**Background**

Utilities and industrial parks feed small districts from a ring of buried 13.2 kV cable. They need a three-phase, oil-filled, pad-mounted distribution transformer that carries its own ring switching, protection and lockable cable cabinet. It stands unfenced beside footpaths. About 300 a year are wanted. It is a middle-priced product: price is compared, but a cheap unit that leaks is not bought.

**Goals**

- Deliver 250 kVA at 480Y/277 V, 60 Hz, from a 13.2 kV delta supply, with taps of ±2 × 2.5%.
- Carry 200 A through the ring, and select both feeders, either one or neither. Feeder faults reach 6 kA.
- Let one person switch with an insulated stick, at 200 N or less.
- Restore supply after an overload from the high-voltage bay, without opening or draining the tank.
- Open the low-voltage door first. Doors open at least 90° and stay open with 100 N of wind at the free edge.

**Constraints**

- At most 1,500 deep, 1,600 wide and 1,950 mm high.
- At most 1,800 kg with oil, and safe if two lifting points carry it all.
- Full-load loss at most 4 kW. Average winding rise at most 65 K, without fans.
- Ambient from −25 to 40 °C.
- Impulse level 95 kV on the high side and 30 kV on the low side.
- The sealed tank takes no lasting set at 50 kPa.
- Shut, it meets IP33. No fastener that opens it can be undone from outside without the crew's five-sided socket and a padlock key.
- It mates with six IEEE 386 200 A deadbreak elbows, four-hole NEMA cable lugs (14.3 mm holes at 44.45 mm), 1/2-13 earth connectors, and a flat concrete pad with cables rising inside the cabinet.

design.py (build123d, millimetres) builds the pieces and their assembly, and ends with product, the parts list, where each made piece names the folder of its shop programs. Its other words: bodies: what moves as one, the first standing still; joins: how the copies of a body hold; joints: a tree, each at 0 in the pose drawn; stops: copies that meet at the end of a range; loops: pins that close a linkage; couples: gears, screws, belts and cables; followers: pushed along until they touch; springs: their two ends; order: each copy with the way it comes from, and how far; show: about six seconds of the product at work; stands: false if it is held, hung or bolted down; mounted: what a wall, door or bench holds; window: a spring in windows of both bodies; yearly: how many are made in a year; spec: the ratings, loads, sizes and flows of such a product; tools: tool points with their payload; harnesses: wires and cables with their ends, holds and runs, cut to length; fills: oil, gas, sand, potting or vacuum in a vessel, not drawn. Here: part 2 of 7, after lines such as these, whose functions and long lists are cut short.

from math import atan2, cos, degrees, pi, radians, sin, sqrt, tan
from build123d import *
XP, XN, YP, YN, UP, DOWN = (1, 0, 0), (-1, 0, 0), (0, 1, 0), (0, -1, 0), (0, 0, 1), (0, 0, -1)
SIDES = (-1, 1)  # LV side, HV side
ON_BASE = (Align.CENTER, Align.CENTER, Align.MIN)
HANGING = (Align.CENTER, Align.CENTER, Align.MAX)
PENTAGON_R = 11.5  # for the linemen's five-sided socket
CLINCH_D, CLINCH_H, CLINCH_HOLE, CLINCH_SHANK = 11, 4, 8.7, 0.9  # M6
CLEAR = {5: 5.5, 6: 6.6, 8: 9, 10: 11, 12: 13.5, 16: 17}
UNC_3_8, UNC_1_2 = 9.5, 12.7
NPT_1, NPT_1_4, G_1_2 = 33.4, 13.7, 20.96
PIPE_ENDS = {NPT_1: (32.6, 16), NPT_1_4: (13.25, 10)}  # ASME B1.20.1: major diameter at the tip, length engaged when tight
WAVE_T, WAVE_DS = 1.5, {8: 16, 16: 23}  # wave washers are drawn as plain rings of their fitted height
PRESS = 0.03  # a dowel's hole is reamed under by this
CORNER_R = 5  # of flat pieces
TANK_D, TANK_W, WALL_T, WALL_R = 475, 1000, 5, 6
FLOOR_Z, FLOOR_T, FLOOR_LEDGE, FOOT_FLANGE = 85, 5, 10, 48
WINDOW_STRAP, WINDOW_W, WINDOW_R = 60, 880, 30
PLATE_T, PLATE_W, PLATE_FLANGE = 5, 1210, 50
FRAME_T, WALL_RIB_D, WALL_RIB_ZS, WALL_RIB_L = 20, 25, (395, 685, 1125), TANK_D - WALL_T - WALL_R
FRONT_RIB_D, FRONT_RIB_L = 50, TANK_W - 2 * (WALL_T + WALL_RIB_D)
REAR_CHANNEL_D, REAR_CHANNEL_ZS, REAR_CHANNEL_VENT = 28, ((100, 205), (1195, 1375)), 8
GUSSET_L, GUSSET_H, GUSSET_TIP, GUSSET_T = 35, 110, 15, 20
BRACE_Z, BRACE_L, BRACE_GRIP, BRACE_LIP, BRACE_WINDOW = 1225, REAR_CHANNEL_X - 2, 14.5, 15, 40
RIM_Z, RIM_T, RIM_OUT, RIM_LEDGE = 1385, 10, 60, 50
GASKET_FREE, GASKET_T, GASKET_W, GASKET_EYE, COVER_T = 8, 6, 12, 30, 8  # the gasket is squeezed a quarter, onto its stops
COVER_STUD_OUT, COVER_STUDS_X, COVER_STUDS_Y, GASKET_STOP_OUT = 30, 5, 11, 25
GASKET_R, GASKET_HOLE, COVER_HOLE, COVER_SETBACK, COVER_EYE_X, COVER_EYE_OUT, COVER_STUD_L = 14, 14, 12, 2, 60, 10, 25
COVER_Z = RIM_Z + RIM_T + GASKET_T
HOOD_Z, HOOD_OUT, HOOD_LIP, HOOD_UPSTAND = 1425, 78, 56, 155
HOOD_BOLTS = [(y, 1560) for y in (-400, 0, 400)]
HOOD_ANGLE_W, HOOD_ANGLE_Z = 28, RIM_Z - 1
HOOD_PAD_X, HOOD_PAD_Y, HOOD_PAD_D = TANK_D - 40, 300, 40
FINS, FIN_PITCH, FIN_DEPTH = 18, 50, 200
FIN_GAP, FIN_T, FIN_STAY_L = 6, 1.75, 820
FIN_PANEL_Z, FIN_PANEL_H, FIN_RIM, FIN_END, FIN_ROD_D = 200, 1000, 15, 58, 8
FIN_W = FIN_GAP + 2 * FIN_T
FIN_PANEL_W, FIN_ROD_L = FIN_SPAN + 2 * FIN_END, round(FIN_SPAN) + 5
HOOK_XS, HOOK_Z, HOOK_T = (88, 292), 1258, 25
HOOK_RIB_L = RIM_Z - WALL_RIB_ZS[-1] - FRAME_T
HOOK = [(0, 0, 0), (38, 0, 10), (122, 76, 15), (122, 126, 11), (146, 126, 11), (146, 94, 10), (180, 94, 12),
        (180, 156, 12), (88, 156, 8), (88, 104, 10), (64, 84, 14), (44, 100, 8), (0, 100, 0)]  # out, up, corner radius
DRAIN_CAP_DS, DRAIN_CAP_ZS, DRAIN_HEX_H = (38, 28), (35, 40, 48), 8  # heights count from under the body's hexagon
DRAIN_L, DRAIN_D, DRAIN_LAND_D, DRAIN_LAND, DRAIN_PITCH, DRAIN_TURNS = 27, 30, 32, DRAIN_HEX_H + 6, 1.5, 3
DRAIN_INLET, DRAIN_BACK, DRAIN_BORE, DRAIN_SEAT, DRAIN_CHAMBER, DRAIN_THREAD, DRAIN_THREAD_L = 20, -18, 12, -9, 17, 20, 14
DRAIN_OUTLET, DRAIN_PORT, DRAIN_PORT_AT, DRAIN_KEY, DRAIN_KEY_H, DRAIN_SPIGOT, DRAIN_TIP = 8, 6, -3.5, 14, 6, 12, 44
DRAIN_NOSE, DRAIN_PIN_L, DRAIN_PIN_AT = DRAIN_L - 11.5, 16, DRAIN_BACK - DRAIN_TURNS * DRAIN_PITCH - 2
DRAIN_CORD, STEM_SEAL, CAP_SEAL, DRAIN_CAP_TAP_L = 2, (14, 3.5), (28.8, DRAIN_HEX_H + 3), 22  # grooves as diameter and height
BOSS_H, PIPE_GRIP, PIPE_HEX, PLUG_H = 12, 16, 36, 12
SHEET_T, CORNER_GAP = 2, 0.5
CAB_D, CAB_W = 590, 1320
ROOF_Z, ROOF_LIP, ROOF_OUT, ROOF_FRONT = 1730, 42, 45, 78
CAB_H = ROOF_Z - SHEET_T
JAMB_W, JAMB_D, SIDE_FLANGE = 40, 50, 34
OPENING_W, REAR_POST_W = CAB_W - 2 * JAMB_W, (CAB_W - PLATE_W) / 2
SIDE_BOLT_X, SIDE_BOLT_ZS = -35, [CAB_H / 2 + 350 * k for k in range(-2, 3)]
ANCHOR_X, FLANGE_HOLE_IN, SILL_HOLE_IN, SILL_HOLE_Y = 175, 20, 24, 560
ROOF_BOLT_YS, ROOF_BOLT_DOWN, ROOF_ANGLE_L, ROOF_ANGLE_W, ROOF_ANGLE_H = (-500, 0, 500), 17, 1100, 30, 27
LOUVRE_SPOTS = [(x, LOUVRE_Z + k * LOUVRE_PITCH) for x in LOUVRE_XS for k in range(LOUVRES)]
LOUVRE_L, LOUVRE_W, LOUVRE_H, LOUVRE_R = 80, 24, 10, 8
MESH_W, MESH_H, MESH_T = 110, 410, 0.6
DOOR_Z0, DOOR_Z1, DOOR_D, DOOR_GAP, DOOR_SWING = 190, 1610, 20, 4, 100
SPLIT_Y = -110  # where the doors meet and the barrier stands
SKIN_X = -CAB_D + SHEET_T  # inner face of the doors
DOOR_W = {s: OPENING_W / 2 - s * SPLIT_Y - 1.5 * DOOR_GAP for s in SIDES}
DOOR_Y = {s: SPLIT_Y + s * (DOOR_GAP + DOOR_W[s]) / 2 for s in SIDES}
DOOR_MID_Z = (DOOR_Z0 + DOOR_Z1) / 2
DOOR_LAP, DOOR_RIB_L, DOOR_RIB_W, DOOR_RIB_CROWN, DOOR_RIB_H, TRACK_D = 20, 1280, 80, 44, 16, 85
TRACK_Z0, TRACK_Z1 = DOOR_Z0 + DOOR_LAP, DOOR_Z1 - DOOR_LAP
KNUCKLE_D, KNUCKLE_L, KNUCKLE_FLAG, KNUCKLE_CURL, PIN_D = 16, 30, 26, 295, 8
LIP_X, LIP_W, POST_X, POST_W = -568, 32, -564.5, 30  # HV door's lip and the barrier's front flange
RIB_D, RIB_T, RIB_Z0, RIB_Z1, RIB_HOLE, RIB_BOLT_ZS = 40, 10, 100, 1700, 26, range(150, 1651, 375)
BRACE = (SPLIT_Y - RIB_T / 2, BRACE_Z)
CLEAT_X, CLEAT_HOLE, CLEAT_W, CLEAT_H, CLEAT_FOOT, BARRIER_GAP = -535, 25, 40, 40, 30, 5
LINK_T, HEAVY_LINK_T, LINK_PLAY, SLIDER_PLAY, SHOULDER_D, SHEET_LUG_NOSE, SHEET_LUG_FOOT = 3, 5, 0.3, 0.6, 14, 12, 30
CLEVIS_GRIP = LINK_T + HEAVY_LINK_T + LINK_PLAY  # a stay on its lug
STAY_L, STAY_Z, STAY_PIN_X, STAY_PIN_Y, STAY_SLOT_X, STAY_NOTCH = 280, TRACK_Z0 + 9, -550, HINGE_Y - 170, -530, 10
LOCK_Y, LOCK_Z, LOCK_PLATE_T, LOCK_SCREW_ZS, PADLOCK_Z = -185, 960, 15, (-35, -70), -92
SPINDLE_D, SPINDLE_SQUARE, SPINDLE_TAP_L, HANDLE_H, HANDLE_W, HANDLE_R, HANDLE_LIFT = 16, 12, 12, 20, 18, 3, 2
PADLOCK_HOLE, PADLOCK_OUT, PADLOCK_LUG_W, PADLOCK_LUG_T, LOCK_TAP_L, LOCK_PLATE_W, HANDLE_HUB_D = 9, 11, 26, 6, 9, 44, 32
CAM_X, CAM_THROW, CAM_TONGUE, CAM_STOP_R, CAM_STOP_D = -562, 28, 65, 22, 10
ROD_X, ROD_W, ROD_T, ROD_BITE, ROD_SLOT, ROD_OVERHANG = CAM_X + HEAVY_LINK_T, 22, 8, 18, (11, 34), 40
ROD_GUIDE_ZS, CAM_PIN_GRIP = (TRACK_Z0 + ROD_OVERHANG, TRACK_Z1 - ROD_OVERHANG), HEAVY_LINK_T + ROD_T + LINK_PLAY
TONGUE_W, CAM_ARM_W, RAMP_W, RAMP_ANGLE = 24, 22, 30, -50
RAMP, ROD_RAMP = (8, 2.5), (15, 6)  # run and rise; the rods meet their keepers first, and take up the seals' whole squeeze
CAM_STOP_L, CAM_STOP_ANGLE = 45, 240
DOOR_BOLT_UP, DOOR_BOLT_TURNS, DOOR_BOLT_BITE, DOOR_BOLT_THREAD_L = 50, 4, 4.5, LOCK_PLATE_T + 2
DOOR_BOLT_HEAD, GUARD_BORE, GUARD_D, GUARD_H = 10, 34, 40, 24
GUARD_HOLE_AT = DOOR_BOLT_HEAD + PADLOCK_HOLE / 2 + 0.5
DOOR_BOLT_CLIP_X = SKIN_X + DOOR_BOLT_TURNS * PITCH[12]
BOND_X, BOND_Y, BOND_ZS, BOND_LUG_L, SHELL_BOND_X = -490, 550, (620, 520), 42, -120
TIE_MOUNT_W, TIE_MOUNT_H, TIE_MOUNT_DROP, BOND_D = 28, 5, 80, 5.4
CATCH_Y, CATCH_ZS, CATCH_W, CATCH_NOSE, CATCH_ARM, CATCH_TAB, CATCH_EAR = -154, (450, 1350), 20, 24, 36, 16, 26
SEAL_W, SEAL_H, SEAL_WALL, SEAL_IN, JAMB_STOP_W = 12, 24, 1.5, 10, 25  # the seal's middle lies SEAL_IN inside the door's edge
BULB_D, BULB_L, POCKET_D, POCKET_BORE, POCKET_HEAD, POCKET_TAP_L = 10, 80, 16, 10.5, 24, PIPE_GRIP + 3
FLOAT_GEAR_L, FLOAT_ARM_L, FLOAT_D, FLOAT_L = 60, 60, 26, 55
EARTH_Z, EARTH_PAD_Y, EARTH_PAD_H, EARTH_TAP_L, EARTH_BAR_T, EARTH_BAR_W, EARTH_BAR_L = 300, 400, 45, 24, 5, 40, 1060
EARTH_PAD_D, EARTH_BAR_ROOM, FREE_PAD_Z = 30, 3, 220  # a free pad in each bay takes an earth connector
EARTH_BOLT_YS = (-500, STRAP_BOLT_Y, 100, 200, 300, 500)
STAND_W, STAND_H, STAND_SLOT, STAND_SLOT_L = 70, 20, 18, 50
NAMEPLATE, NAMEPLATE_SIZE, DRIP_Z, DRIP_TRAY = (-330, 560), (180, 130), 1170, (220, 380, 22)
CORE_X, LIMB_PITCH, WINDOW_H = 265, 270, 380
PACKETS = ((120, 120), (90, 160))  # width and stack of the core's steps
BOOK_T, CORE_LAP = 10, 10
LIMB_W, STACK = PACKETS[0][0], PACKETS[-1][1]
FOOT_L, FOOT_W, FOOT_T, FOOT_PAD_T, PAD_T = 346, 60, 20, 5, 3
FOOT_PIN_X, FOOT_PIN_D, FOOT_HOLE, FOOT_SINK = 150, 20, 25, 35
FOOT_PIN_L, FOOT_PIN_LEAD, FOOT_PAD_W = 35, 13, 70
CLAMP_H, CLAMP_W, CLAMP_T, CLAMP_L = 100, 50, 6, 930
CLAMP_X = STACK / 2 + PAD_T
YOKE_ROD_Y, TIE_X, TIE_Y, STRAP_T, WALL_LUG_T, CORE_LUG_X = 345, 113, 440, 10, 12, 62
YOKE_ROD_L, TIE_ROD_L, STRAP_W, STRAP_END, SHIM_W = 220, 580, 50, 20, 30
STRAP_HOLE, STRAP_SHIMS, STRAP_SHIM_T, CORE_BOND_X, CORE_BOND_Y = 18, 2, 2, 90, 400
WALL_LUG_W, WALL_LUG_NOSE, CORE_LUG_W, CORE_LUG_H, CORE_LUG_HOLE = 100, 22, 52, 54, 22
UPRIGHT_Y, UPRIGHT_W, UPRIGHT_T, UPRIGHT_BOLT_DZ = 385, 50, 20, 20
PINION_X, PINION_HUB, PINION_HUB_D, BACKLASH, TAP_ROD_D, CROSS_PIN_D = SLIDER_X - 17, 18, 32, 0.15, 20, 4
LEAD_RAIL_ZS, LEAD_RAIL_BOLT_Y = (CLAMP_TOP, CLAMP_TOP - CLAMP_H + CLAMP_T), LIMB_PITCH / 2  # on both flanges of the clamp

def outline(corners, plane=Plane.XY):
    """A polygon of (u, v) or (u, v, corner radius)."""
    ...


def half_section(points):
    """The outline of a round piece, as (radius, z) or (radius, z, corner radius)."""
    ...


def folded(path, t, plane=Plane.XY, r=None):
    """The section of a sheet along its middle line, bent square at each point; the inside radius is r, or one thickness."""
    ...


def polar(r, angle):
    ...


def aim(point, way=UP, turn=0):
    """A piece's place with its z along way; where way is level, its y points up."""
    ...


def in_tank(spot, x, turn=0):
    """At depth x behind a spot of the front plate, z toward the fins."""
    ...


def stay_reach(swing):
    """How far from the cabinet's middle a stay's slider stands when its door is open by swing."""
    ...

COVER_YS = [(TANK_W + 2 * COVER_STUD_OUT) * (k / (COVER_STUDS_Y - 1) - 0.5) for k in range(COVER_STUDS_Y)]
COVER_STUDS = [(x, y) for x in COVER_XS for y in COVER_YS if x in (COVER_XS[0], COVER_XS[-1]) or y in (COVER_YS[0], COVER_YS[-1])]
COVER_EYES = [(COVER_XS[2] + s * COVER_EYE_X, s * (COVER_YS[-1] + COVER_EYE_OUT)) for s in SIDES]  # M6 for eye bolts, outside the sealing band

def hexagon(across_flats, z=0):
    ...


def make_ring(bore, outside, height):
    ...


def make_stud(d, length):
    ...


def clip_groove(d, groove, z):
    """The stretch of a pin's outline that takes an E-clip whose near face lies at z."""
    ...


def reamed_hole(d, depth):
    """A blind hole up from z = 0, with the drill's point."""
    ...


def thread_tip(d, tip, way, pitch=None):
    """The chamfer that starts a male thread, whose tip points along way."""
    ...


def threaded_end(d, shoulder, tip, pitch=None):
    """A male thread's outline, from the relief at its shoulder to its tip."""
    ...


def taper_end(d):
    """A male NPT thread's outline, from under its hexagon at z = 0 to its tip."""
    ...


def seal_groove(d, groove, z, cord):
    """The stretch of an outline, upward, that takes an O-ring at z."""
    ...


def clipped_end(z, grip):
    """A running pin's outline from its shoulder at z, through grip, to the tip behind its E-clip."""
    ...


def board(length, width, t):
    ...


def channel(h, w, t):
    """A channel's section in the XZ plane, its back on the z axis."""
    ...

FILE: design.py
def make_tank_wall():
    """Both sides and the back. Two windows open into the fins, with a strap between them."""
    x, y = TANK_D - WALL_T / 2, (TANK_W - WALL_T) / 2
    window_h = (FIN_PANEL_H - WINDOW_STRAP) / 2 - FIN_RIM
    with BuildPart() as wall:
        extrude(folded([(0, -y), (x, -y), (x, y), (0, y)], WALL_T, r=WALL_R), RIM_Z - FLOOR_Z)
        with BuildSketch(Plane.YZ.offset(TANK_D)):
            with Locations((0, FIN_PANEL_Z + FIN_PANEL_H / 2 - FLOOR_Z)):
                with GridLocations(0, window_h + WINDOW_STRAP, 1, 2):
                    RectangleRounded(WINDOW_W, window_h, WINDOW_R)
        extrude(amount=-WALL_T, mode=Mode.SUBTRACT)
    return wall.part


def make_wall_rib():
    """Three on each side wall brace it for the relief valve's pressure."""
    return board(WALL_RIB_L, WALL_RIB_D, FRAME_T)


def make_front_rib():
    """Across the front plate under and over the bushings, and welded to a wall rib at each end."""
    return board(FRONT_RIB_D, FRONT_RIB_L, FRAME_T)


def rear_channel(zs):
    """Its toes are welded to the rear wall, x = 0. The box that they close carries the pressure on the fin panel to the side walls; oil drains by the notches."""
    x, z, half = WALL_T / 2 - REAR_CHANNEL_D, (zs[1] - zs[0] - WALL_T) / 2, TANK_W / 2 - WALL_T
    with BuildPart() as rib:
        extrude(folded([(0, -z), (x, -z), (x, z), (0, z)], WALL_T, Plane.XZ), half, both=True)
        with GridLocations(0, 2 * half, 1, 2):
            Hole(REAR_CHANNEL_VENT)
    return rib.part


def make_lower_rear_channel():
    return rear_channel(REAR_CHANNEL_ZS[0])


def make_upper_rear_channel():
    """The brace rod passes through its web."""
    zs = REAR_CHANNEL_ZS[1]
    with BuildPart() as rib:
        add(rear_channel(zs))
        with Locations(in_tank((BRACE[0], BRACE_Z - sum(zs) / 2), 0)):
            Hole(CLEAR[12] / 2)
    return rib.part


def make_floor_gusset():
    """Props the middle of the lower rear channel on the floor, over the middle base channel."""
    with BuildPart() as gusset:
        extrude(outline([(0, 0), (0, GUSSET_H), (-GUSSET_TIP, GUSSET_H, CORNER_R), (-GUSSET_L, GUSSET_H / 3, CORNER_R), (-GUSSET_L, 0)]), GUSSET_T)
    return gusset.part


def make_brace_block():
    """Welded across the inside of the upper rear channel, whose web is at x = 0."""
    depth, (low, high) = REAR_CHANNEL_D - WALL_T, (z - s * WALL_T - BRACE_Z for s, z in zip(SIDES, REAR_CHANNEL_ZS[1]))
    with BuildPart() as block:
        extrude(outline([(0, low, WALL_R), (depth, low), (depth, high), (0, high, WALL_R)]), FRAME_T / 2, both=True)
        with Locations(Plane.YZ):
            Hole(6)
    return block.part


def make_brace_hook():
    """A pair stands back to back with the plate rib. The brace rod is laid in between their lips when core and coils are in the tank, and its nut pulls on them:
    it ties the upper rear channel to the front plate, with 22 kN at 69 kPa. The origin is on the rod.."""
    lip, rod, window, back = FRONT_RIB_D - BRACE_LIP, CLEAR[12] / 2, BRACE_WINDOW / 2, BRACE_Z - WALL_RIB_ZS[-1] - FRAME_T
    with BuildPart() as hook:
        extrude(outline([(0, window), (lip, window, CORNER_R), (lip, rod), (FRONT_RIB_D, rod), (FRONT_RIB_D, back, CORNER_R), (0, back)]), FRAME_T / 2, both=True)
    return hook.part


def make_fin_panel():
    """Hollow folds, welded shut at top and bottom. The fin line gives them square tips."""
    places = [(FIN_END + FIN_W / 2 + k * FIN_PITCH, 0, FIN_PANEL_H / 2) for k in range(FINS)]
    from_wall = (Align.CENTER, Align.MIN, Align.CENTER)
    with BuildPart() as panel:
        Box(FIN_PANEL_W, FIN_T, FIN_PANEL_H, align=Align.MIN)
        with Locations(*places):
            Box(FIN_W, FIN_DEPTH, FIN_PANEL_H - 2 * FIN_RIM, align=from_wall)
            Box(FIN_GAP, FIN_DEPTH - FIN_T, FIN_PANEL_H - 2 * (FIN_RIM + FIN_T), align=from_wall, mode=Mode.SUBTRACT)
    return panel.part


def make_fin_stay():
    """Stands inside each fin, resistance-welded to both flanks every 60, as the fin line presses no dimples."""
    return make_stud(FIN_GAP, FIN_STAY_L)


def make_fin_rod():
    with BuildPart() as rod:
        Cylinder(FIN_ROD_D / 2, FIN_ROD_L)
    return rod.part


def make_lifting_hook():
    """Reaches round the hood's lip; the sling lies in a slot that opens downward."""
    with BuildPart() as hook:
        extrude(outline(HOOK), HOOK_T / 2, both=True)
    return hook.part


def make_hook_rib():
    """Welded inside the wall, back to back with a hook, it takes the hook's moment to the rim and the top wall rib."""
    return board(FRAME_T, WALL_RIB_D, HOOK_RIB_L)


def make_tank_rim():
    """The cover's studs are welded on its top, so that nothing can be undone from below."""
    with BuildPart() as rim:
        with BuildSketch():
            Rectangle(TANK_D + RIM_OUT, TANK_W + 2 * RIM_OUT, align=(Align.MIN, Align.CENTER))
            with Locations((RIM_LEDGE, 0)):
                RectangleRounded(TANK_D - WALL_T - RIM_LEDGE, TANK_W - 2 * WALL_T, WALL_R, align=(Align.MIN, Align.CENTER), mode=Mode.SUBTRACT)
        extrude(amount=RIM_T)
    return rim.part


def gasket_stop(length):
    with BuildPart() as stop:
        Box(GASKET_T, length, GASKET_T, align=ON_BASE)
    return stop.part


def make_long_gasket_stop():
    return gasket_stop(TANK_W)


def make_short_gasket_stop():
    return gasket_stop(TANK_D)


def make_cover_gasket():
    """A band of 70 Shore A with an eye round each stud. It is narrow, so that it has room to spread and the studs can draw the cover onto its stops."""
    with BuildPart() as gasket:
        with BuildSketch() as band:
            with Locations((COVER_STUD_OUT + TANK_D / 2, 0)):
                Rectangle(TANK_D + GASKET_W, 2 * COVER_YS[-1] + GASKET_W)
                Rectangle(TANK_D - GASKET_W, 2 * COVER_YS[-1] - GASKET_W, mode=Mode.SUBTRACT)
            with Locations(*COVER_STUDS):
                Rectangle(GASKET_EYE, GASKET_EYE, rotation=45)
            fillet(band.vertices(), GASKET_R)
            with Locations(*COVER_STUDS):
                Circle(GASKET_HOLE / 2, mode=Mode.SUBTRACT)
        extrude(amount=GASKET_FREE)
    return gasket.part


def make_tank_cover():
    with BuildPart() as cover:
        with BuildSketch():
            with Locations((COVER_SETBACK, 0)):
                RectangleRounded(TANK_D + RIM_OUT - COVER_SETBACK, TANK_W + 2 * RIM_OUT, CORNER_R, align=(Align.MIN, Align.CENTER))
            with Locations(*COVER_STUDS):
                Circle(COVER_HOLE / 2, mode=Mode.SUBTRACT)
            with Locations(*COVER_EYES):
                Circle(3, mode=Mode.SUBTRACT)
        extrude(amount=COVER_T)
    return cover.part


def make_hood():
    """Guards the cover's nuts. It slides on over the rim from the rear, and its upstand is bolted to the front plate, with the nuts in the locked cabinet. z = 0 is its top."""
    t, rear, side = SHEET_T, TANK_D + HOOD_OUT, TANK_W / 2 + HOOD_OUT
    m = t / 2
    with BuildPart() as hood:
        extrude(folded([(m, HOOD_UPSTAND), (m, -m), (rear - m, -m), (rear - m, -HOOD_LIP)], t, Plane.XZ), side - 2 * t, both=True)
        extrude(folded([(m - side, -HOOD_LIP), (m - side, -m), (side - m, -m), (side - m, -HOOD_LIP)], t, Plane.YZ.offset(2 * t)), rear - 4 * t)
        with Locations(*[(rear / 2, s * (side - m), -2 * t) for s in SIDES]):
            Box(rear, t, HOOD_LIP - 2 * t, align=HANGING)
        with Locations((rear - m, 0, -2 * t)):
            Box(t, 2 * (side - t - CORNER_GAP), HOOD_LIP - 2 * t, align=HANGING)
        with Locations(*[(m, y, z - HOOD_Z) for y, z in HOOD_BOLTS]):
            Box(t, CLEAR[6], CLEAR[6], mode=Mode.SUBTRACT)
    return hood.part


HOOD_INSIDE = (TANK_D + HOOD_OUT - SHEET_T, TANK_W / 2 + HOOD_OUT - SHEET_T)


def hood_angle(length):
    """Spot-welded inside the hood's lip, x = 0, it reaches under the rim: it holds the hood down, and shuts the gap against a bar or wire.."""
    m = SHEET_T / 2
    with BuildPart() as angle:
        extrude(folded([(-HOOD_ANGLE_W, -m), (-m, -m), (-m, HOOD_ANGLE_W - SHEET_T)], SHEET_T, Plane.XZ), length / 2, both=True)
    return angle.part


def make_hood_side_angle():
    return hood_angle(HOOD_INSIDE[0] - HOOD_ANGLE_W - 2 * CORNER_GAP)


def make_hood_rear_angle():
    return hood_angle(2 * (HOOD_INSIDE[1] - CORNER_GAP))


def make_hood_pad():
    return make_stud(HOOD_PAD_D, HOOD_Z - SHEET_T - COVER_Z - COVER_T)


def make_earth_pad():
    """Tapped 1/2-13."""
    with BuildPart() as pad:
        Cylinder(EARTH_PAD_D / 2, EARTH_PAD_H, align=ON_BASE)
        chamfer(pad.edges().sort_by(Axis.Z)[-1], 1)
        with Locations((0, 0, EARTH_PAD_H)):
            Hole(UNC_1_2 / 2, EARTH_TAP_L)
    return pad.part


def make_floor_pin():
    with BuildPart() as pin:
        revolve(half_section([(0, 0), (FOOT_PIN_D / 2, 0), (FOOT_PIN_D / 2, FOOT_PIN_L - FOOT_PIN_LEAD), (FOOT_PIN_D / 4, FOOT_PIN_L), (0, FOOT_PIN_L)]))
    return pin.part


def make_wall_lug():
    """Takes the core's top strap on an M12; the origin is under that hole."""
    wall = TANK_W / 2 - WALL_T - TIE_Y
    with BuildPart() as lug:
        extrude(outline([(-WALL_LUG_W / 2, wall), *[(s * STRAP_W / 2, -WALL_LUG_NOSE, 2 * CORNER_R) for s in SIDES], (WALL_LUG_W / 2, wall)]), WALL_LUG_T)
        Hole(6)
    return lug.part


def make_parking_stand():
    """A slotted bracket for a stand-off bushing."""
    w = STAND_W / 2
    with BuildPart() as stand:
        extrude(folded([(-w, 0), (-w, STAND_H), (w, STAND_H), (w, 0)], LINK_T, Plane.XZ), w, both=True)
        with BuildSketch():
            with Locations((0, w)):
                SlotOverall(2 * STAND_SLOT_L, STAND_SLOT, rotation=90)
        extrude(amount=STAND_H + LINK_T, mode=Mode.SUBTRACT)
    return stand.part


def make_drip_tray():
    """Catches the oil of a drawn bayonet, which would spoil the rubber elbows under it."""
    return pan(*DRIP_TRAY)


def make_nameplate():
    with BuildPart() as plate:
        with BuildSketch():
            RectangleRounded(*NAMEPLATE_SIZE, CORNER_R)
        extrude(amount=SHEET_T)
    return plate.part


def make_drain_body():
    """NPT 1 drain and sampling valve: seat, a smooth bore for the stem's O-ring and M20 x 1.5 inside, M30 x 1.5 for the cap outside."""
    land, nipple = DRAIN_LAND_D - 0.1, taper_end(NPT_1)
    tip = nipple[-1][1]
    with BuildPart() as body:
        revolve(half_section([(0, tip), *nipple[::-1], (land / 2, 0), *seal_groove(land, *CAP_SEAL, DRAIN_CORD), (land / 2, DRAIN_LAND),
                              *threaded_end(DRAIN_D, DRAIN_LAND, DRAIN_L, DRAIN_PITCH), (0, DRAIN_L)]))
        extrude(hexagon(PIPE_HEX), DRAIN_HEX_H)
        Hole(DRAIN_BORE / 2)
        with Locations((0, 0, tip)):
            Hole(DRAIN_INLET / 2, DRAIN_BACK - tip)
        with Locations((0, 0, DRAIN_L)):
            Hole(DRAIN_CHAMBER / 2, DRAIN_L - DRAIN_SEAT)
            Hole(DRAIN_THREAD / 2, DRAIN_THREAD_L)
        with Locations(aim((0, 0, DRAIN_L), DOWN)):  # the tap drill's point leads the O-ring in
            add(reamed_hole(DRAIN_THREAD - DRAIN_PITCH, DRAIN_THREAD_L + 2 * DRAIN_PITCH), mode=Mode.SUBTRACT)
    return body.part


def make_drain_spindle():
    """Its cone shuts on the edge of the bore, and the oil leaves through its hollow stem and hose spigot. A pin through its tail keeps it captive."""
    seat, tail, land, spigot, end = DRAIN_BORE / 2, DRAIN_BORE / 2 - 2, DRAIN_CHAMBER - 0.1, DRAIN_SPIGOT / 2, DRAIN_PIN_AT - CROSS_PIN_D
    with BuildPart() as spindle:
        revolve(half_section([(0, end), (tail, end), (tail, DRAIN_SEAT - 2), (seat + 1, DRAIN_SEAT + 1), (seat + 1, 0), (land / 2, 0), *seal_groove(land, *STEM_SEAL, DRAIN_CORD),
                              (land / 2, DRAIN_NOSE), *thread_tip(DRAIN_THREAD, DRAIN_NOSE, -1, DRAIN_PITCH)[::-1], (DRAIN_THREAD / 2, DRAIN_L),
                              (spigot, DRAIN_L), (spigot, DRAIN_TIP - 2), (spigot - 1, DRAIN_TIP), (0, DRAIN_TIP)]))
        extrude(hexagon(DRAIN_KEY, DRAIN_L), DRAIN_KEY_H)
        with Locations(aim((0, 0, DRAIN_TIP), DOWN)):
            add(reamed_hole(DRAIN_OUTLET, DRAIN_TIP - DRAIN_PORT_AT), mode=Mode.SUBTRACT)
        for d, z in ((DRAIN_PORT, DRAIN_PORT_AT), (CROSS_PIN_D, DRAIN_PIN_AT)):
            with Locations(aim((0, 0, z), YP)):
                Hole(d / 2)
    return spindle.part


def make_drain_cap():
    """The second seal. It hides the spindle, and takes the five-sided socket of the door bolt."""
    (wide, slim), (skirt, neck, top), rim, mouth = DRAIN_CAP_DS, DRAIN_CAP_ZS, DRAIN_HEX_H, DRAIN_LAND_D / 2
    with BuildPart() as cap:
        revolve(half_section([(0, DRAIN_LAND + 0.5), (mouth, DRAIN_LAND + 0.5), (mouth, rim + 1), (mouth + 0.5, rim), (wide / 2, rim),
                              (wide / 2, skirt), (slim / 2, neck), (slim / 2, top), (0, top)]))
        with BuildSketch(Plane.XY.offset(top)):
            RegularPolygon(PENTAGON_R, 5)
        extrude(amount=DRAIN_HEX_H)
        with Locations((0, 0, rim)):
            Hole(DRAIN_D / 2, DRAIN_CAP_TAP_L)
            Hole((DRAIN_D - DRAIN_PITCH) / 2, DRAIN_L + DRAIN_KEY_H + 1 - rim)
            Hole(DRAIN_SPIGOT / 2 + 1, DRAIN_TIP + 1 - rim)
    return cap.part


def make_fill_plug():
    nipple = taper_end(NPT_1)
    with BuildPart() as plug:
        extrude(hexagon(PIPE_HEX), PLUG_H)
        revolve(half_section([(0, 0), *nipple, (0, nipple[-1][1])]))
    return plug.part


def make_thermometer_pocket():
    """Closed toward the oil, so that the thermometer comes out of a full tank; NPT 1 outside, G 1/2 inside."""
    r, tip, nipple = POCKET_D / 2, POCKET_HEAD - BULB_L - 6, taper_end(NPT_1)
    with BuildPart() as pocket:
        extrude(hexagon(PIPE_HEX), POCKET_HEAD)
        revolve(half_section([(0, 0), *nipple, (r, nipple[-1][1]), (r, tip, 3), (0, tip)]))
        with Locations((0, 0, POCKET_HEAD)):
            Hole(G_1_2 / 2, POCKET_TAP_L)
            Hole(POCKET_BORE / 2, BULB_L + 1)
    return pocket.part


def gauge(thread, dial, stem=()):
    """A dial gauge with its thread at the back; stem is the outline of what reaches into the oil."""
    r, nipple = dial / 2, taper_end(thread) if thread in PIPE_ENDS else [(thread / 2, 0), (thread / 2, -PIPE_GRIP)]
    with BuildPart() as case:
        revolve(half_section([(0, 18), (r - 3, 18), (r - 3, 38), (r, 38), (r, 46), (r - 4, 46), (r - 4, 43), (0, 43)]))
        extrude(hexagon(round(thread) + 3), 18)
        revolve(half_section([(0, 0), *nipple, (0, nipple[-1][1])]))
        if stem:
            revolve(half_section([(0, 0), *stem, (0, stem[-1][1])]))
        with BuildSketch(Plane.XY.offset(43)):
            Polygon((-2.5, -6), (2.5, -6), (0, r - 14), align=None, rotation=30)
            with PolarLocations(r - 9, 9, -30, 270):
                Rectangle(6, 1.2)
        extrude(amount=1)
    return case.part


def make_level_gauge():
    """At the right level the float's arm stands in line with the gear case, as it does to pass the boss."""
    r, arm = FLOAT_D / 2, -FLOAT_GEAR_L - FLOAT_ARM_L
    return gauge(NPT_1, 80, [(11, 0), (11, -FLOAT_GEAR_L), (2, -FLOAT_GEAR_L), (2, arm), (r, arm, 8), (r, arm - FLOAT_L, 8)])


def make_thermometer():
    return gauge(G_1_2, 80, [(BULB_D / 2, 0), (BULB_D / 2, -BULB_L)])


def make_pressure_gauge():
    return gauge(NPT_1_4, 63)


def make_relief_valve():
    nipple = taper_end(NPT_1_4)
    with BuildPart() as valve:
        extrude(hexagon(22), 12)
        Cylinder(10, 40, align=ON_BASE)
        revolve(half_section([(0, 0), *nipple, (0, nipple[-1][1])]))
        Hole(2.55)
    return valve.part


def make_relief_stem():
    with BuildPart() as stem:
        revolve(half_section([(0, -PIPE_GRIP - 7), (4.5, -PIPE_GRIP - 7), (4.5, -PIPE_GRIP - 5), (2.5, -PIPE_GRIP - 5), (2.5, 40), (8, 40), (8, 46), (0, 46)]))
        with Locations(aim((0, 0, 58), XP)):
            Torus(13, 1.5)
    return stem.part


# ---------------------------------------------------------------- cabinet

def louvre(hip=0):
    """The shape of one hood on the plane y = 0, open at its lower edge; the punch's hood has flat facets between its rounded hips."""
    half, h = LOUVRE_L / 2, LOUVRE_H
    with BuildPart() as hood:
        extrude(outline([(0, 0), (-h, 0), (0, LOUVRE_W)], Plane.YZ), half, both=True)
        extrude(outline([(-half, 0), (h - half, -h), (half - h, -h), (half, 0)]), LOUVRE_W, mode=Mode.INTERSECT)
        if hip:
            fillet([edge for edge in hood.edges() if min(edge.bounding_box().size) > 1], hip)
    return hood.part


def make_side_panel():
    """y = 0 is its outer face. Its upright edges are welded to jamb and rear post and ground flush, not folded."""
    t, m = SHEET_T, SHEET_T / 2
    hood, hollow = louvre(LOUVRE_R), louvre()
    with BuildPart() as side:
        extrude(folded([(SIDE_FLANGE, m), (m, m), (m, CAB_H - m), (SIDE_FLANGE, CAB_H - m)], t, Plane.YZ), CAB_D / 2 - t, both=True)
        with Locations(*[(x, 0, z) for x, z in LOUVRE_SPOTS]):
            add(hood)
        with Locations(*[(x, t, z) for x, z in LOUVRE_SPOTS]):
            add(hollow, mode=Mode.SUBTRACT)
        with Locations(*[(s * ANCHOR_X, FLANGE_HOLE_IN) for s in SIDES]):
            Hole(CLEAR[12] / 2, t)
    return side.part


def corner_post(face, depth):
    """The origin is halfway up the cabinet's corner; the face runs along y, and its return along x."""
    m = SHEET_T / 2
    with BuildPart() as post:
        extrude(folded([(m, 0), (m, face - m), (depth, face - m)], SHEET_T), CAB_H / 2, both=True)
    return post.part


def make_jamb():
    return corner_post(JAMB_W, JAMB_D)


def make_jamb_stop():
    """Carries the rebate of sill and header up the jamb, so that no wire can be pushed in past the hinges."""
    m = SHEET_T / 2
    with BuildPart() as stop:
        extrude(folded([(JAMB_STOP_W, m), (m, m), (m, JAMB_STOP_W)], SHEET_T), (TRACK_Z1 - TRACK_Z0) / 2, both=True)
    return stop.part


def make_rear_post():
    """Its return is bolted to the front plate's flange."""
    angle = corner_post(REAR_POST_W, PLATE_FLANGE)
    with BuildPart() as post:
        add(angle)
        with Locations(*[aim((-SIDE_BOLT_X, 0, z - CAB_H / 2), YP) for z in SIDE_BOLT_ZS]):
            Hole(CLEAR[8] / 2)
    return post.part


def pan(length, width, depth):
    """Sheet with four edges folded down from its outer face at z = 0; the corners are lapped for the weld."""
    t, m = SHEET_T, SHEET_T / 2
    x, y = length / 2 - m, width / 2 - m
    with BuildPart() as piece:
        extrude(folded([(-x, -depth), (-x, -m), (x, -m), (x, -depth)], t, Plane.XZ), width / 2 - 2 * t, both=True)
        extrude(folded([(-y, -depth), (-y, -m), (y, -m), (y, -depth)], t, Plane.YZ), length / 2 - 2 * t, both=True)
        with Locations(*[(0, s * y, -2 * t) for s in SIDES]):
            Box(length, t, depth - 2 * t, align=HANGING)
        with Locations(*[(s * x, 0, -2 * t) for s in SIDES]):
            Box(t, width - 2 * (t + CORNER_GAP), depth - 2 * t, align=HANGING)
    return piece.part


def make_roof():
    return pan(CAB_D + ROOF_FRONT + ROOF_OUT, CAB_W + 2 * ROOF_OUT, ROOF_LIP)


def make_roof_angle():
    """Under the eaves, front and rear."""
    m = LINK_T / 2
    with BuildPart() as angle:
        extrude(folded([(ROOF_ANGLE_W, -m), (m, -m), (m, -ROOF_ANGLE_H)], LINK_T, Plane.XZ), ROOF_ANGLE_L / 2, both=True)
        with Locations(*[in_tank((y, -ROOF_BOLT_DOWN), 0) for y in ROOF_BOLT_YS]):
            Hole(CLINCH_HOLE / 2)
    return angle.part


def door_rail(edge, way):
    """Sill or header, from its outer edge at z = 0 to the doors' edge: face, rebate, and the track that takes the latch rod."""
    m = SHEET_T / 2
    face, track = edge - DOOR_GAP - m, edge + DOOR_LAP - m
    path = [(JAMB_W, m), (m, m), (m, face), (DOOR_D + m, face), (DOOR_D + m, track), (TRACK_D, track)]
    with BuildPart() as rail:
        extrude(folded([(x, way * z) for x, z in path], SHEET_T, Plane.XZ), OPENING_W / 2, both=True)
        with Locations((CAB_D + ROD_X - LINK_PLAY + ROD_SLOT[0] / 2, LOCK_Y, way * track)):
            Box(*ROD_SLOT, SHEET_T, mode=Mode.SUBTRACT)
    return rail.part


def make_sill():
    """The stays run in its two slots; pushed into the notch at the end, a stay holds its door open."""
    rail, outer, inner = door_rail(DOOR_Z0, 1), stay_reach(DOOR_SWING) + (PIN_D - 0.1) / 2, stay_reach(0) - 10
    with BuildPart() as sill:
        add(rail)
        with BuildSketch(Plane.XY.offset(TRACK_Z0)):
            with Locations(*[(CAB_D + STAY_SLOT_X, s * (outer + inner) / 2) for s in SIDES]):
                SlotOverall(outer - inner, PIN_D + SLIDER_PLAY, rotation=90)
            with Locations(*[(CAB_D + STAY_SLOT_X + STAY_NOTCH / 2, s * (outer - STAY_NOTCH)) for s in SIDES]):
                SlotCenterToCenter(STAY_NOTCH, PIN_D + SLIDER_PLAY)
        extrude(amount=-SHEET_T, mode=Mode.SUBTRACT)
        with Locations(*[(SILL_HOLE_IN, s * SILL_HOLE_Y, 0) for s in SIDES]):
            Hole(CLEAR[12] / 2, SHEET_T)
    return sill.part


def make_header():
    rail = door_rail(CAB_H - DOOR_Z1, -1)
    with BuildPart() as header:
        add(rail)
        with Locations(*[in_tank((y, -ROOF_BOLT_DOWN), 0) for y in ROOF_BOLT_YS]):
            Hole(CLEAR[6] / 2)
    return header.part


def make_barrier():
    """Parts the bays."""
    m = SHEET_T / 2
    with BuildPart() as barrier:
        extrude(folded([(POST_X + m, -POST_W), (POST_X + m, m), (-PLATE_T - 2 * BARRIER_GAP, m)], SHEET_T, Plane.XY.offset(BARRIER_GAP)), CAB_H - 2 * BARRIER_GAP)
        with Locations(aim((-CAB_D, 0, TRACK_Z0 + SHEET_T), DOWN), Pos(-CAB_D, 0, TRACK_Z1 - SHEET_T)):  # sill and header pass
            Box(2 * TRACK_D + 3 * SHEET_T, 3 * POST_W, TRACK_Z0, align=ON_BASE, mode=Mode.SUBTRACT)
        with BuildSketch(Plane.YZ.offset(POST_X)):
            with Locations(*[(CATCH_Y - SPLIT_Y, z) for z in CATCH_ZS]):
                SlotCenterPoint(((SPLIT_Y - POST_W - CATCH_Y) / 2, 0), (0, 0), CATCH_EAR)
                Circle(PIN_D / 2, mode=Mode.SUBTRACT)
        extrude(amount=SHEET_T)
        with Locations((-PLATE_T, 0, EARTH_Z)):  # the earth bar passes
            Box(2 * (EARTH_PAD_H + EARTH_BAR_T + EARTH_BAR_ROOM), POST_W, EARTH_BAR_W + 2 * EARTH_BAR_ROOM, mode=Mode.SUBTRACT)
        with Locations(*[aim((-PLATE_T - RIB_HOLE, 0, z), YP) for z in RIB_BOLT_ZS], *[aim((CLEAT_X, 0, z), YP) for z in (TRACK_Z0 + CLEAT_HOLE, TRACK_Z1 - CLEAT_HOLE)]):
            Hole(CLEAR[8] / 2, SHEET_T)
    return barrier.part


def make_barrier_cleat():
    m = SHEET_T / 2
    with BuildPart() as cleat:
        extrude(folded([(CLEAT_FOOT, m), (m, m), (m, CLEAT_H)], SHEET_T, Plane.YZ), CLEAT_W / 2, both=True)
        with Locations(aim((0, 0, CLEAT_HOLE), YP)):
            Hole(CLEAR[8] / 2)
    return cleat.part


def make_insect_mesh():
    with BuildPart() as mesh:
        Box(MESH_W, MESH_H, MESH_T, align=ON_BASE)
    return mesh.part


def make_earth_bar():
    with BuildPart() as bar:
        Box(EARTH_BAR_L, EARTH_BAR_W, EARTH_BAR_T, align=ON_BASE)
        with Locations(*[(s * EARTH_PAD_Y, 0) for s in SIDES]):
            Hole(CLEAR[12] / 2)
        with Locations(*[(-y, 0) for y in EARTH_BOLT_YS]):
            Hole(CLEAR[8] / 2)
    return bar.part


# ---------------------------------------------------------------- doors and latch

def make_hv_door():
    return pan(DOOR_W[1], DOOR_Z1 - DOOR_Z0, DOOR_D)


def make_lv_door():
    leaf = pan(DOOR_W[-1], DOOR_Z1 - DOOR_Z0, DOOR_D)
    with BuildPart() as door:
        add(leaf)
        with Locations((DOOR_Y[-1] - LOCK_Y, LOCK_Z - DOOR_MID_Z)):
            Hole(CLEAR[SPINDLE_D] / 2)
            with Locations((0, DOOR_BOLT_UP)):
                Hole(CLEAR[12] / 2)
            with Locations(*[(0, z) for z in LOCK_SCREW_ZS]):
                Hole(CLEAR[5] / 2)
            with Locations(polar(CAM_STOP_R, 180 - CAM_STOP_ANGLE)):
                Hole(CLEAR[CAM_STOP_D] / 2)
    return door.part


def make_door_rib():
    """A hat section inside each door."""
    m, brim, crown = SHEET_T / 2, DOOR_RIB_W / 2, DOOR_RIB_CROWN / 2
    with BuildPart() as rib:
        extrude(folded([(-brim, m), (-crown, m), (-crown, DOOR_RIB_H), (crown, DOOR_RIB_H), (crown, m), (brim, m)], SHEET_T, Plane.XZ), DOOR_RIB_L / 2, both=True)
    return rib.part


def make_door_lip():
    """On the HV door's free edge, behind the LV door, so that the LV door opens first."""
    y, x = DOOR_GAP / 2 + 1.5 * SHEET_T, LIP_X - SKIN_X + SHEET_T / 2
    with BuildPart() as lip:
        extrude(folded([(2 * SHEET_T, y), (x, y), (x, -LIP_W)], SHEET_T), (TRACK_Z1 - TRACK_Z0) / 2 - BARRIER_GAP, both=True)
    return lip.part


def seal_section(inset):
    """The corners of a hollow D profile that stands on x = 0: its outside, or its bore at inset."""
    r = SEAL_W / 2 - inset
    return [(inset, -r), (SEAL_H - inset, -r, r - 0.5), (SEAL_H - inset, r, r - 0.5), (inset, r)]


def door_seal(length):
    """EPDM sponge, glued inside the door; it is squeezed a quarter onto the rebate, and a push of some 40 N lets the latches take hold"""
    with BuildPart() as seal:
        extrude(outline(seal_section(0)), length / 2, both=True)
        extrude(outline(seal_section(SEAL_WALL)), length / 2, both=True, mode=Mode.SUBTRACT)
    return seal.part


def make_upright_door_seal():
    return door_seal(DOOR_Z1 - DOOR_Z0 - 2 * SEAL_IN - SEAL_W)


def make_lv_door_seal():
    return door_seal(DOOR_W[-1] - 2 * SEAL_IN + SEAL_W)


def make_hv_door_seal():
    return door_seal(DOOR_W[1] - 2 * SEAL_IN + SEAL_W)


def make_hinge_knuckle():
    """Half of a weld-on flag hinge, curled from strip."""
    with BuildPart() as knuckle:
        with BuildSketch(Plane.XZ) as strip:
            with Locations((PIN_D / 2, 0)):
                Rectangle((KNUCKLE_D - PIN_D) / 2, KNUCKLE_L, align=(Align.MIN, Align.CENTER))
        extrude(strip.sketch, -KNUCKLE_FLAG)
        revolve(strip.sketch, -Axis.Z, KNUCKLE_CURL)
    return knuckle.part


def make_hinge_pin():
    """Its head is welded on the door's knuckle, and it runs in the jamb's. The header keeps a shut door from being lifted off, and the stay an open one."""
    r, tip = PIN_D / 2 - 0.1, -2 * KNUCKLE_L
    with BuildPart() as pin:
        revolve(half_section([(0, 3), (5, 3), (6, 2), (6, 0), (r, 0), (r, tip + 1), (r - 1, tip), (0, tip)]))
    return pin.part


def make_stay():
    """Holds the open door against the wind: 100 N at its edge."""
    with BuildPart() as stay:
        with BuildSketch():
            SlotCenterPoint((STAY_L / 2, 0), (0, 0), 20)
            with Locations((0, 0), (STAY_L, 0)):
                Circle(PIN_D / 2 + 0.1, mode=Mode.SUBTRACT)
        extrude(amount=HEAVY_LINK_T)
    return stay.part

def sheet_lug(reach, width, hole):
    """An angle whose foot is spot-welded to a panel at x = -reach; the origin is under its hole."""
    m = LINK_T / 2
    with BuildPart() as lug:
        extrude(folded([(SHEET_LUG_NOSE, m), (m - reach, m), (m - reach, SHEET_LUG_FOOT)], LINK_T, Plane.XZ), width / 2, both=True)
        fillet(lug.edges().filter_by(Axis.Z).group_by(Axis.X)[-1], 8)
        Hole(hole / 2)
    return lug.part


def make_stay_lug():
    return sheet_lug(STAY_PIN_X - SKIN_X, 30, PIN_D + 0.2)


def make_bond_lug():
    return sheet_lug(BOND_LUG_L, 24, CLEAR[6])


def make_tie_mount():
    with BuildPart() as mount:
        Box(TIE_MOUNT_W, TIE_MOUNT_W, 2, align=ON_BASE)
        Box(10, 10, TIE_MOUNT_H, align=ON_BASE)
        with Locations((0, 0, 2)):
            Box(10, 5, 1.6, align=ON_BASE, mode=Mode.SUBTRACT)
    return mount.part


def shouldered_pin(shoulder, grip, spigot):
    """A pin that is welded in by its spigot, below z = 0."""
    r = PIN_D / 2 - 0.05
    with BuildPart() as pin:
        revolve(half_section([(0, -spigot), (r, -spigot), (r, 0), (SHOULDER_D / 2, 0), (SHOULDER_D / 2, shoulder), *clipped_end(shoulder, grip)]))
    return pin.part


def make_stay_slider():
    return shouldered_pin(STAY_Z - TRACK_Z0, SHEET_T + SLIDER_PLAY, HEAVY_LINK_T)


def make_catch_post():
    return shouldered_pin(POST_X - LIP_X, LINK_T + WAVE_T, SHEET_T)


def make_rod_guide():
    with BuildPart() as guide:
        revolve(half_section([(0, 0), (SHOULDER_D / 2, 0), (SHOULDER_D / 2, ROD_X - SKIN_X), *clipped_end(ROD_X - SKIN_X, ROD_T + LINK_PLAY)]))
    return guide.part


def headed_pin(grip):
    with BuildPart() as pin:
        revolve(half_section([(0, -2), (6, -2), (6, 0), *clipped_end(0, grip)]))
    return pin.part


def make_clevis_pin():
    return headed_pin(CLEVIS_GRIP)


def make_cam_pin():
    return headed_pin(CAM_PIN_GRIP)


def latch_ramp(run, rise):
    """The wedge that is ground off a latch's tip, at the origin, so that it draws the door onto its seals."""
    with BuildPart() as wedge:
        extrude(outline([(-run, 0), (0, 0), (0, rise)], Plane.XZ), RAMP_W / 2, both=True)
    return wedge.part


def leading_side(reach, width):
    """Where the round tip of a turning latch meets its keeper first."""
    return Pos(reach - width / 2) * Rot(Z=RAMP_ANGLE) * Pos(width / 2)


TONGUE_RAMP, CATCH_RAMP = leading_side(CAM_TONGUE, TONGUE_W), Rot(Z=180) * leading_side(CATCH_NOSE, CATCH_W)


def make_door_catch():
    """Its nose lies over the HV door's lip while its thumb lever hangs down; left off, the lever keeps the LV door from shutting."""
    m, ramp = LINK_T / 2, latch_ramp(*RAMP)
    with BuildPart() as catch:
        with BuildSketch():
            SlotCenterPoint((CATCH_W / 4 - CATCH_NOSE / 2, 0), (0, 0), CATCH_W)
        extrude(amount=LINK_T)
        extrude(folded([(0, m), (-CATCH_ARM, m), (-CATCH_ARM, CATCH_TAB)], LINK_T, Plane.YZ), CATCH_W / 2, both=True)
        Hole(PIN_D / 2 + 0.1)
        with Locations(CATCH_RAMP):
            add(ramp, mode=Mode.SUBTRACT)
    return catch.part


def make_lock_plate():
    """Bears the spindle and the five-sided bolt."""
    with BuildPart() as plate:
        with BuildSketch():
            with Locations((0, (PADLOCK_Z + DOOR_BOLT_UP) / 2)):
                RectangleRounded(LOCK_PLATE_W, DOOR_BOLT_UP - PADLOCK_Z + LOCK_PLATE_W, 6)
        extrude(amount=LOCK_PLATE_T)
        Hole(SPINDLE_D / 2)
        with Locations((0, DOOR_BOLT_UP)):
            Hole(6)  # M12
        with Locations(*[(0, z) for z in LOCK_SCREW_ZS]):
            Hole(2.5, LOCK_TAP_L)
        with Locations(polar(CAM_STOP_R, 180 - CAM_STOP_ANGLE)):
            Hole((CAM_STOP_D - PRESS) / 2)
    return plate.part


def make_padlock_lug():
    """A padlock goes through it and the handle."""
    w = PADLOCK_LUG_W / 2
    with BuildPart() as lug:
        extrude(outline([(-w, 0), (w, 0), (PADLOCK_OUT, 2 * PADLOCK_OUT, 8), (-PADLOCK_OUT, 2 * PADLOCK_OUT, 8)], Plane.YZ), PADLOCK_LUG_T)
        with Locations(aim((0, 0, PADLOCK_OUT), XP)):
            Hole(PADLOCK_HOLE / 2)
    return lug.part


def make_bolt_guard():
    """Keeps pliers off the five-sided head. A padlock through it covers the head, and goes in only when the bolt is home."""
    with BuildPart() as guard:
        add(make_ring(GUARD_BORE, GUARD_D, GUARD_H))
        with Locations(aim((0, 0, GUARD_HOLE_AT), XP)):
            Hole(PADLOCK_HOLE / 2)
    return guard.part


def make_door_handle():
    with BuildPart() as handle:
        Cylinder(HANDLE_HUB_D / 2, HANDLE_H, align=ON_BASE)
        with BuildSketch(Plane.XY.offset(HANDLE_LIFT)) as lever:
            Circle(HANDLE_HUB_D / 2)
            SlotCenterPoint((0, PADLOCK_Z / 2), (0, 0), HANDLE_W)
            fillet(lever.vertices().filter_by_position(Axis.Y, -20, -5), 8)
        extrude(amount=HANDLE_H - HANDLE_LIFT)
        fillet(handle.edges().group_by(Axis.Z)[-1], HANDLE_R)
        Hole(SPINDLE_D / 2)
        with Locations(aim((0, PADLOCK_Z, PADLOCK_OUT), XP)):
            Hole(PADLOCK_HOLE / 2)
    return handle.part


def make_lock_spindle():
    """z = 0 is the door's inner face."""
    d, outer, shoulder = SPINDLE_D - 0.06, -SHEET_T - LOCK_PLATE_T - HANDLE_H, CAM_X - SKIN_X
    with BuildPart() as spindle:
        revolve(half_section([(0, outer), (d / 2, outer), *clip_groove(d, 12, WAVE_T), (d / 2, shoulder), (0, shoulder)]))
        with BuildSketch(Plane.XY.offset(shoulder)):
            Circle(d / 2)
            Rectangle(SPINDLE_SQUARE, SPINDLE_SQUARE, mode=Mode.INTERSECT)
        extrude(amount=HEAVY_LINK_T)
        with Locations((0, 0, shoulder + HEAVY_LINK_T)):
            Hole(3, SPINDLE_TAP_L)  # M6
    return spindle.part


def make_latch_cam():
    """Its tongue goes behind the post, two pins throw the rods, and the five-sided bolt enters the upper arm."""
    ramp = latch_ramp(*RAMP)
    with BuildPart() as cam:
        with BuildSketch():
            Circle(CAM_THROW + 10)
            SlotCenterPoint((CAM_TONGUE / 2 - TONGUE_W / 4, 0), (0, 0), TONGUE_W)
            SlotCenterPoint((0, DOOR_BOLT_UP / 2), (0, 0), CAM_ARM_W)
            Rectangle(SPINDLE_SQUARE + 0.1, SPINDLE_SQUARE + 0.1, mode=Mode.SUBTRACT)
            with Locations((0, CAM_THROW), (0, -CAM_THROW)):
                Circle(PIN_D / 2 + 0.1, mode=Mode.SUBTRACT)
            with Locations((0, DOOR_BOLT_UP)):
                Circle(5.5, mode=Mode.SUBTRACT)
            with BuildLine(mode=Mode.PRIVATE):
                quarter = CenterArc((0, 0), CAM_STOP_R, CAM_STOP_ANGLE - 89.6, 89.2)
            SlotArc(quarter, CAM_STOP_D + 0.3, mode=Mode.SUBTRACT)
        extrude(amount=HEAVY_LINK_T)
        with Locations(TONGUE_RAMP):
            add(ramp, mode=Mode.SUBTRACT)
    return cam.part


def latch_rod(to_guide, to_track):
    """From its pin on the cam, along x; its tip bears 780 N."""
    tip, ramp = to_track - CAM_THROW + ROD_BITE, latch_ramp(*ROD_RAMP)
    with BuildPart() as rod:
        with BuildSketch():
            SlotCenterPoint(((tip - ROD_W / 2) / 2, 0), (0, 0), ROD_W)
            Circle(PIN_D / 2 + 0.1, mode=Mode.SUBTRACT)
            with Locations((to_guide - CAM_THROW / 2, 0)):
                SlotCenterToCenter(CAM_THROW + 6, PIN_D + 0.3, mode=Mode.SUBTRACT)
        extrude(amount=ROD_T)
        with Locations((tip, 0)):
            add(ramp, mode=Mode.SUBTRACT)
    return rod.part


def make_lower_latch_rod():
    return latch_rod(LOCK_Z - ROD_GUIDE_ZS[0], LOCK_Z - TRACK_Z0)


def make_upper_latch_rod():
    return latch_rod(ROD_GUIDE_ZS[1] - LOCK_Z, TRACK_Z1 - LOCK_Z)


def make_door_bolt():
    """Captive five-sided bolt, M12; z = 0 is under its head, and the shank points to +z."""
    start, d = -CAB_D - LOCK_PLATE_T, 9.8
    *thread, _ = threaded_end(12, 0, DOOR_BOLT_THREAD_L)
    tip = CAM_X + DOOR_BOLT_BITE - start
    with BuildPart() as bolt:
        with BuildSketch():
            RegularPolygon(PENTAGON_R, 5, rotation=90)
        extrude(amount=-DOOR_BOLT_HEAD)
        revolve(half_section([(0, 0), *thread, (d / 2, DOOR_BOLT_THREAD_L), *clip_groove(d, 9, DOOR_BOLT_CLIP_X - start), (d / 2, tip - 0.5), (d / 2 - 0.5, tip), (0, tip)]))
    return bolt.part


# ---------------------------------------------------------------- core and coils

def core_strip(corners, along_z):
    """A stepped stack of mitred sheets that lie square to x; corners(shift) are the widest sheet's, as (y, z), with its mitres shifted toward the window.
    The mitres change sides, so that limb and yoke lap: drawn book by book, where the stacker changes every two sheets."""
    length = WINDOW_H + 2 * LIMB_W if along_z else 2 * LIMB_PITCH + LIMB_W
    with BuildPart() as steps:
        for width, stack in PACKETS:
            Box(stack, *((width, length - LIMB_W + width) if along_z else (length - LIMB_W + width, width)))
    with BuildPart() as strip:
        for k in range(STACK // BOOK_T):
            extrude(outline(corners((-1) ** k * CORE_LAP / 2), Plane.YZ.offset(k * BOOK_T - STACK / 2)), BOOK_T)
        add(steps.part, mode=Mode.INTERSECT)
    return strip.part


def make_yoke():
    """The lower one as drawn; a vee takes the centre limb."""
    w = LIMB_W / 2
    return core_strip(lambda s: [(-LIMB_PITCH - w - s, -w), (LIMB_PITCH + w + s, -w), (LIMB_PITCH - w + s, w), (w - s, w), (0, s), (s - w, w), (w - s - LIMB_PITCH, w)], False)


def make_outer_limb():
    w, h = LIMB_W / 2, WINDOW_H / 2
    return core_strip(lambda s: [(-w, s - h), (w, s - h - LIMB_W), (w, h - s + LIMB_W), (-w, h - s)], True)


def make_centre_limb():
    w, h = LIMB_W / 2, WINDOW_H / 2
    return core_strip(lambda s: [(-w, s - h), (0, s - h - w), (w, s - h), (w, h - s), (0, h - s + w), (-w, h - s)], True)


def make_core_clamp():
    """One hole pattern serves all four; the flange at +z faces away from the coils. The seats of nuts and straps stay bare, so that the rods bond all four."""
    with BuildPart() as clamp:
        extrude(channel(CLAMP_H, CLAMP_W, CLAMP_T), CLAMP_L / 2, both=True)
        with Locations(*[in_tank((s * YOKE_ROD_Y, 0), 0) for s in SIDES], *[Pos(TIE_X - CLAMP_X, s * y) for y in (TIE_Y, LEAD_RAIL_BOLT_Y) for s in SIDES]):
            Hole(CLEAR[12] / 2)
        with Locations(*[(TIE_X - CLAMP_X, s * LIMB_PITCH, CLAMP_H / 2) for s in SIDES]):
            Hole(CLEAR[12] / 2, CLAMP_T)
        with Locations((TIE_X - CLAMP_X, -CORE_BOND_Y, CLAMP_H / 2)):
            Hole(3, CLAMP_T)  # M6 for the earth lead
        with Locations(Plane.YZ):
            with GridLocations(2 * UPRIGHT_Y, 2 * UPRIGHT_BOLT_DZ, 2, 2):
                Hole(CLEAR[10] / 2)
    return clamp.part


def make_core_foot():
    with BuildPart() as foot:
        Box(FOOT_L, FOOT_W, FOOT_T, align=ON_BASE)
        with GridLocations(2 * TIE_X, 0, 2, 1):
            Hole(6)  # M12
        with GridLocations(2 * FOOT_PIN_X, 0, 2, 1):
            Hole(FOOT_HOLE / 2)
            Cone(FOOT_SINK / 2, 0, FOOT_SINK / 2, align=ON_BASE, mode=Mode.SUBTRACT)  # clears the pin's weld
    return foot.part


def make_core_strap():
    with BuildPart() as strap:
        Box(2 * (TIE_X + STRAP_END), STRAP_W, STRAP_T, align=ON_BASE)
        with GridLocations(2 * TIE_X, 0, 2, 1):
            Hole(CLEAR[12] / 2)
        Hole(STRAP_HOLE / 2)  # the core may stand 3 off either way
    return strap.part


def make_strap_shim():
    """The core stands on its feet; as many as it takes, none to four, fill the gap between strap and wall lug."""
    with BuildPart() as shim:
        with BuildSketch():
            RectangleRounded(STRAP_W, 2 * STRAP_END, CORNER_R)
            Circle(CLEAR[12] / 2, mode=Mode.SUBTRACT)
        extrude(amount=STRAP_SHIM_T)
    return shim.part


def make_core_lug():
    """Four take the shackles that lift core and coils, 650 kg, into the tank."""
    w = CORE_LUG_W / 2
    with BuildPart() as lug:
        extrude(outline([(-w, 0), (w, 0), (w, CORE_LUG_H, w - 2), (-w, CORE_LUG_H, w - 2)], Plane.XZ), STRAP_T / 2, both=True)
        with Locations(aim((0, 0, CORE_LUG_H - w), YP)):
            Hole(CORE_LUG_HOLE / 2)
    return lug.part


def make_foot_pad():
    return board(STACK, FOOT_PAD_W, FOOT_PAD_T)
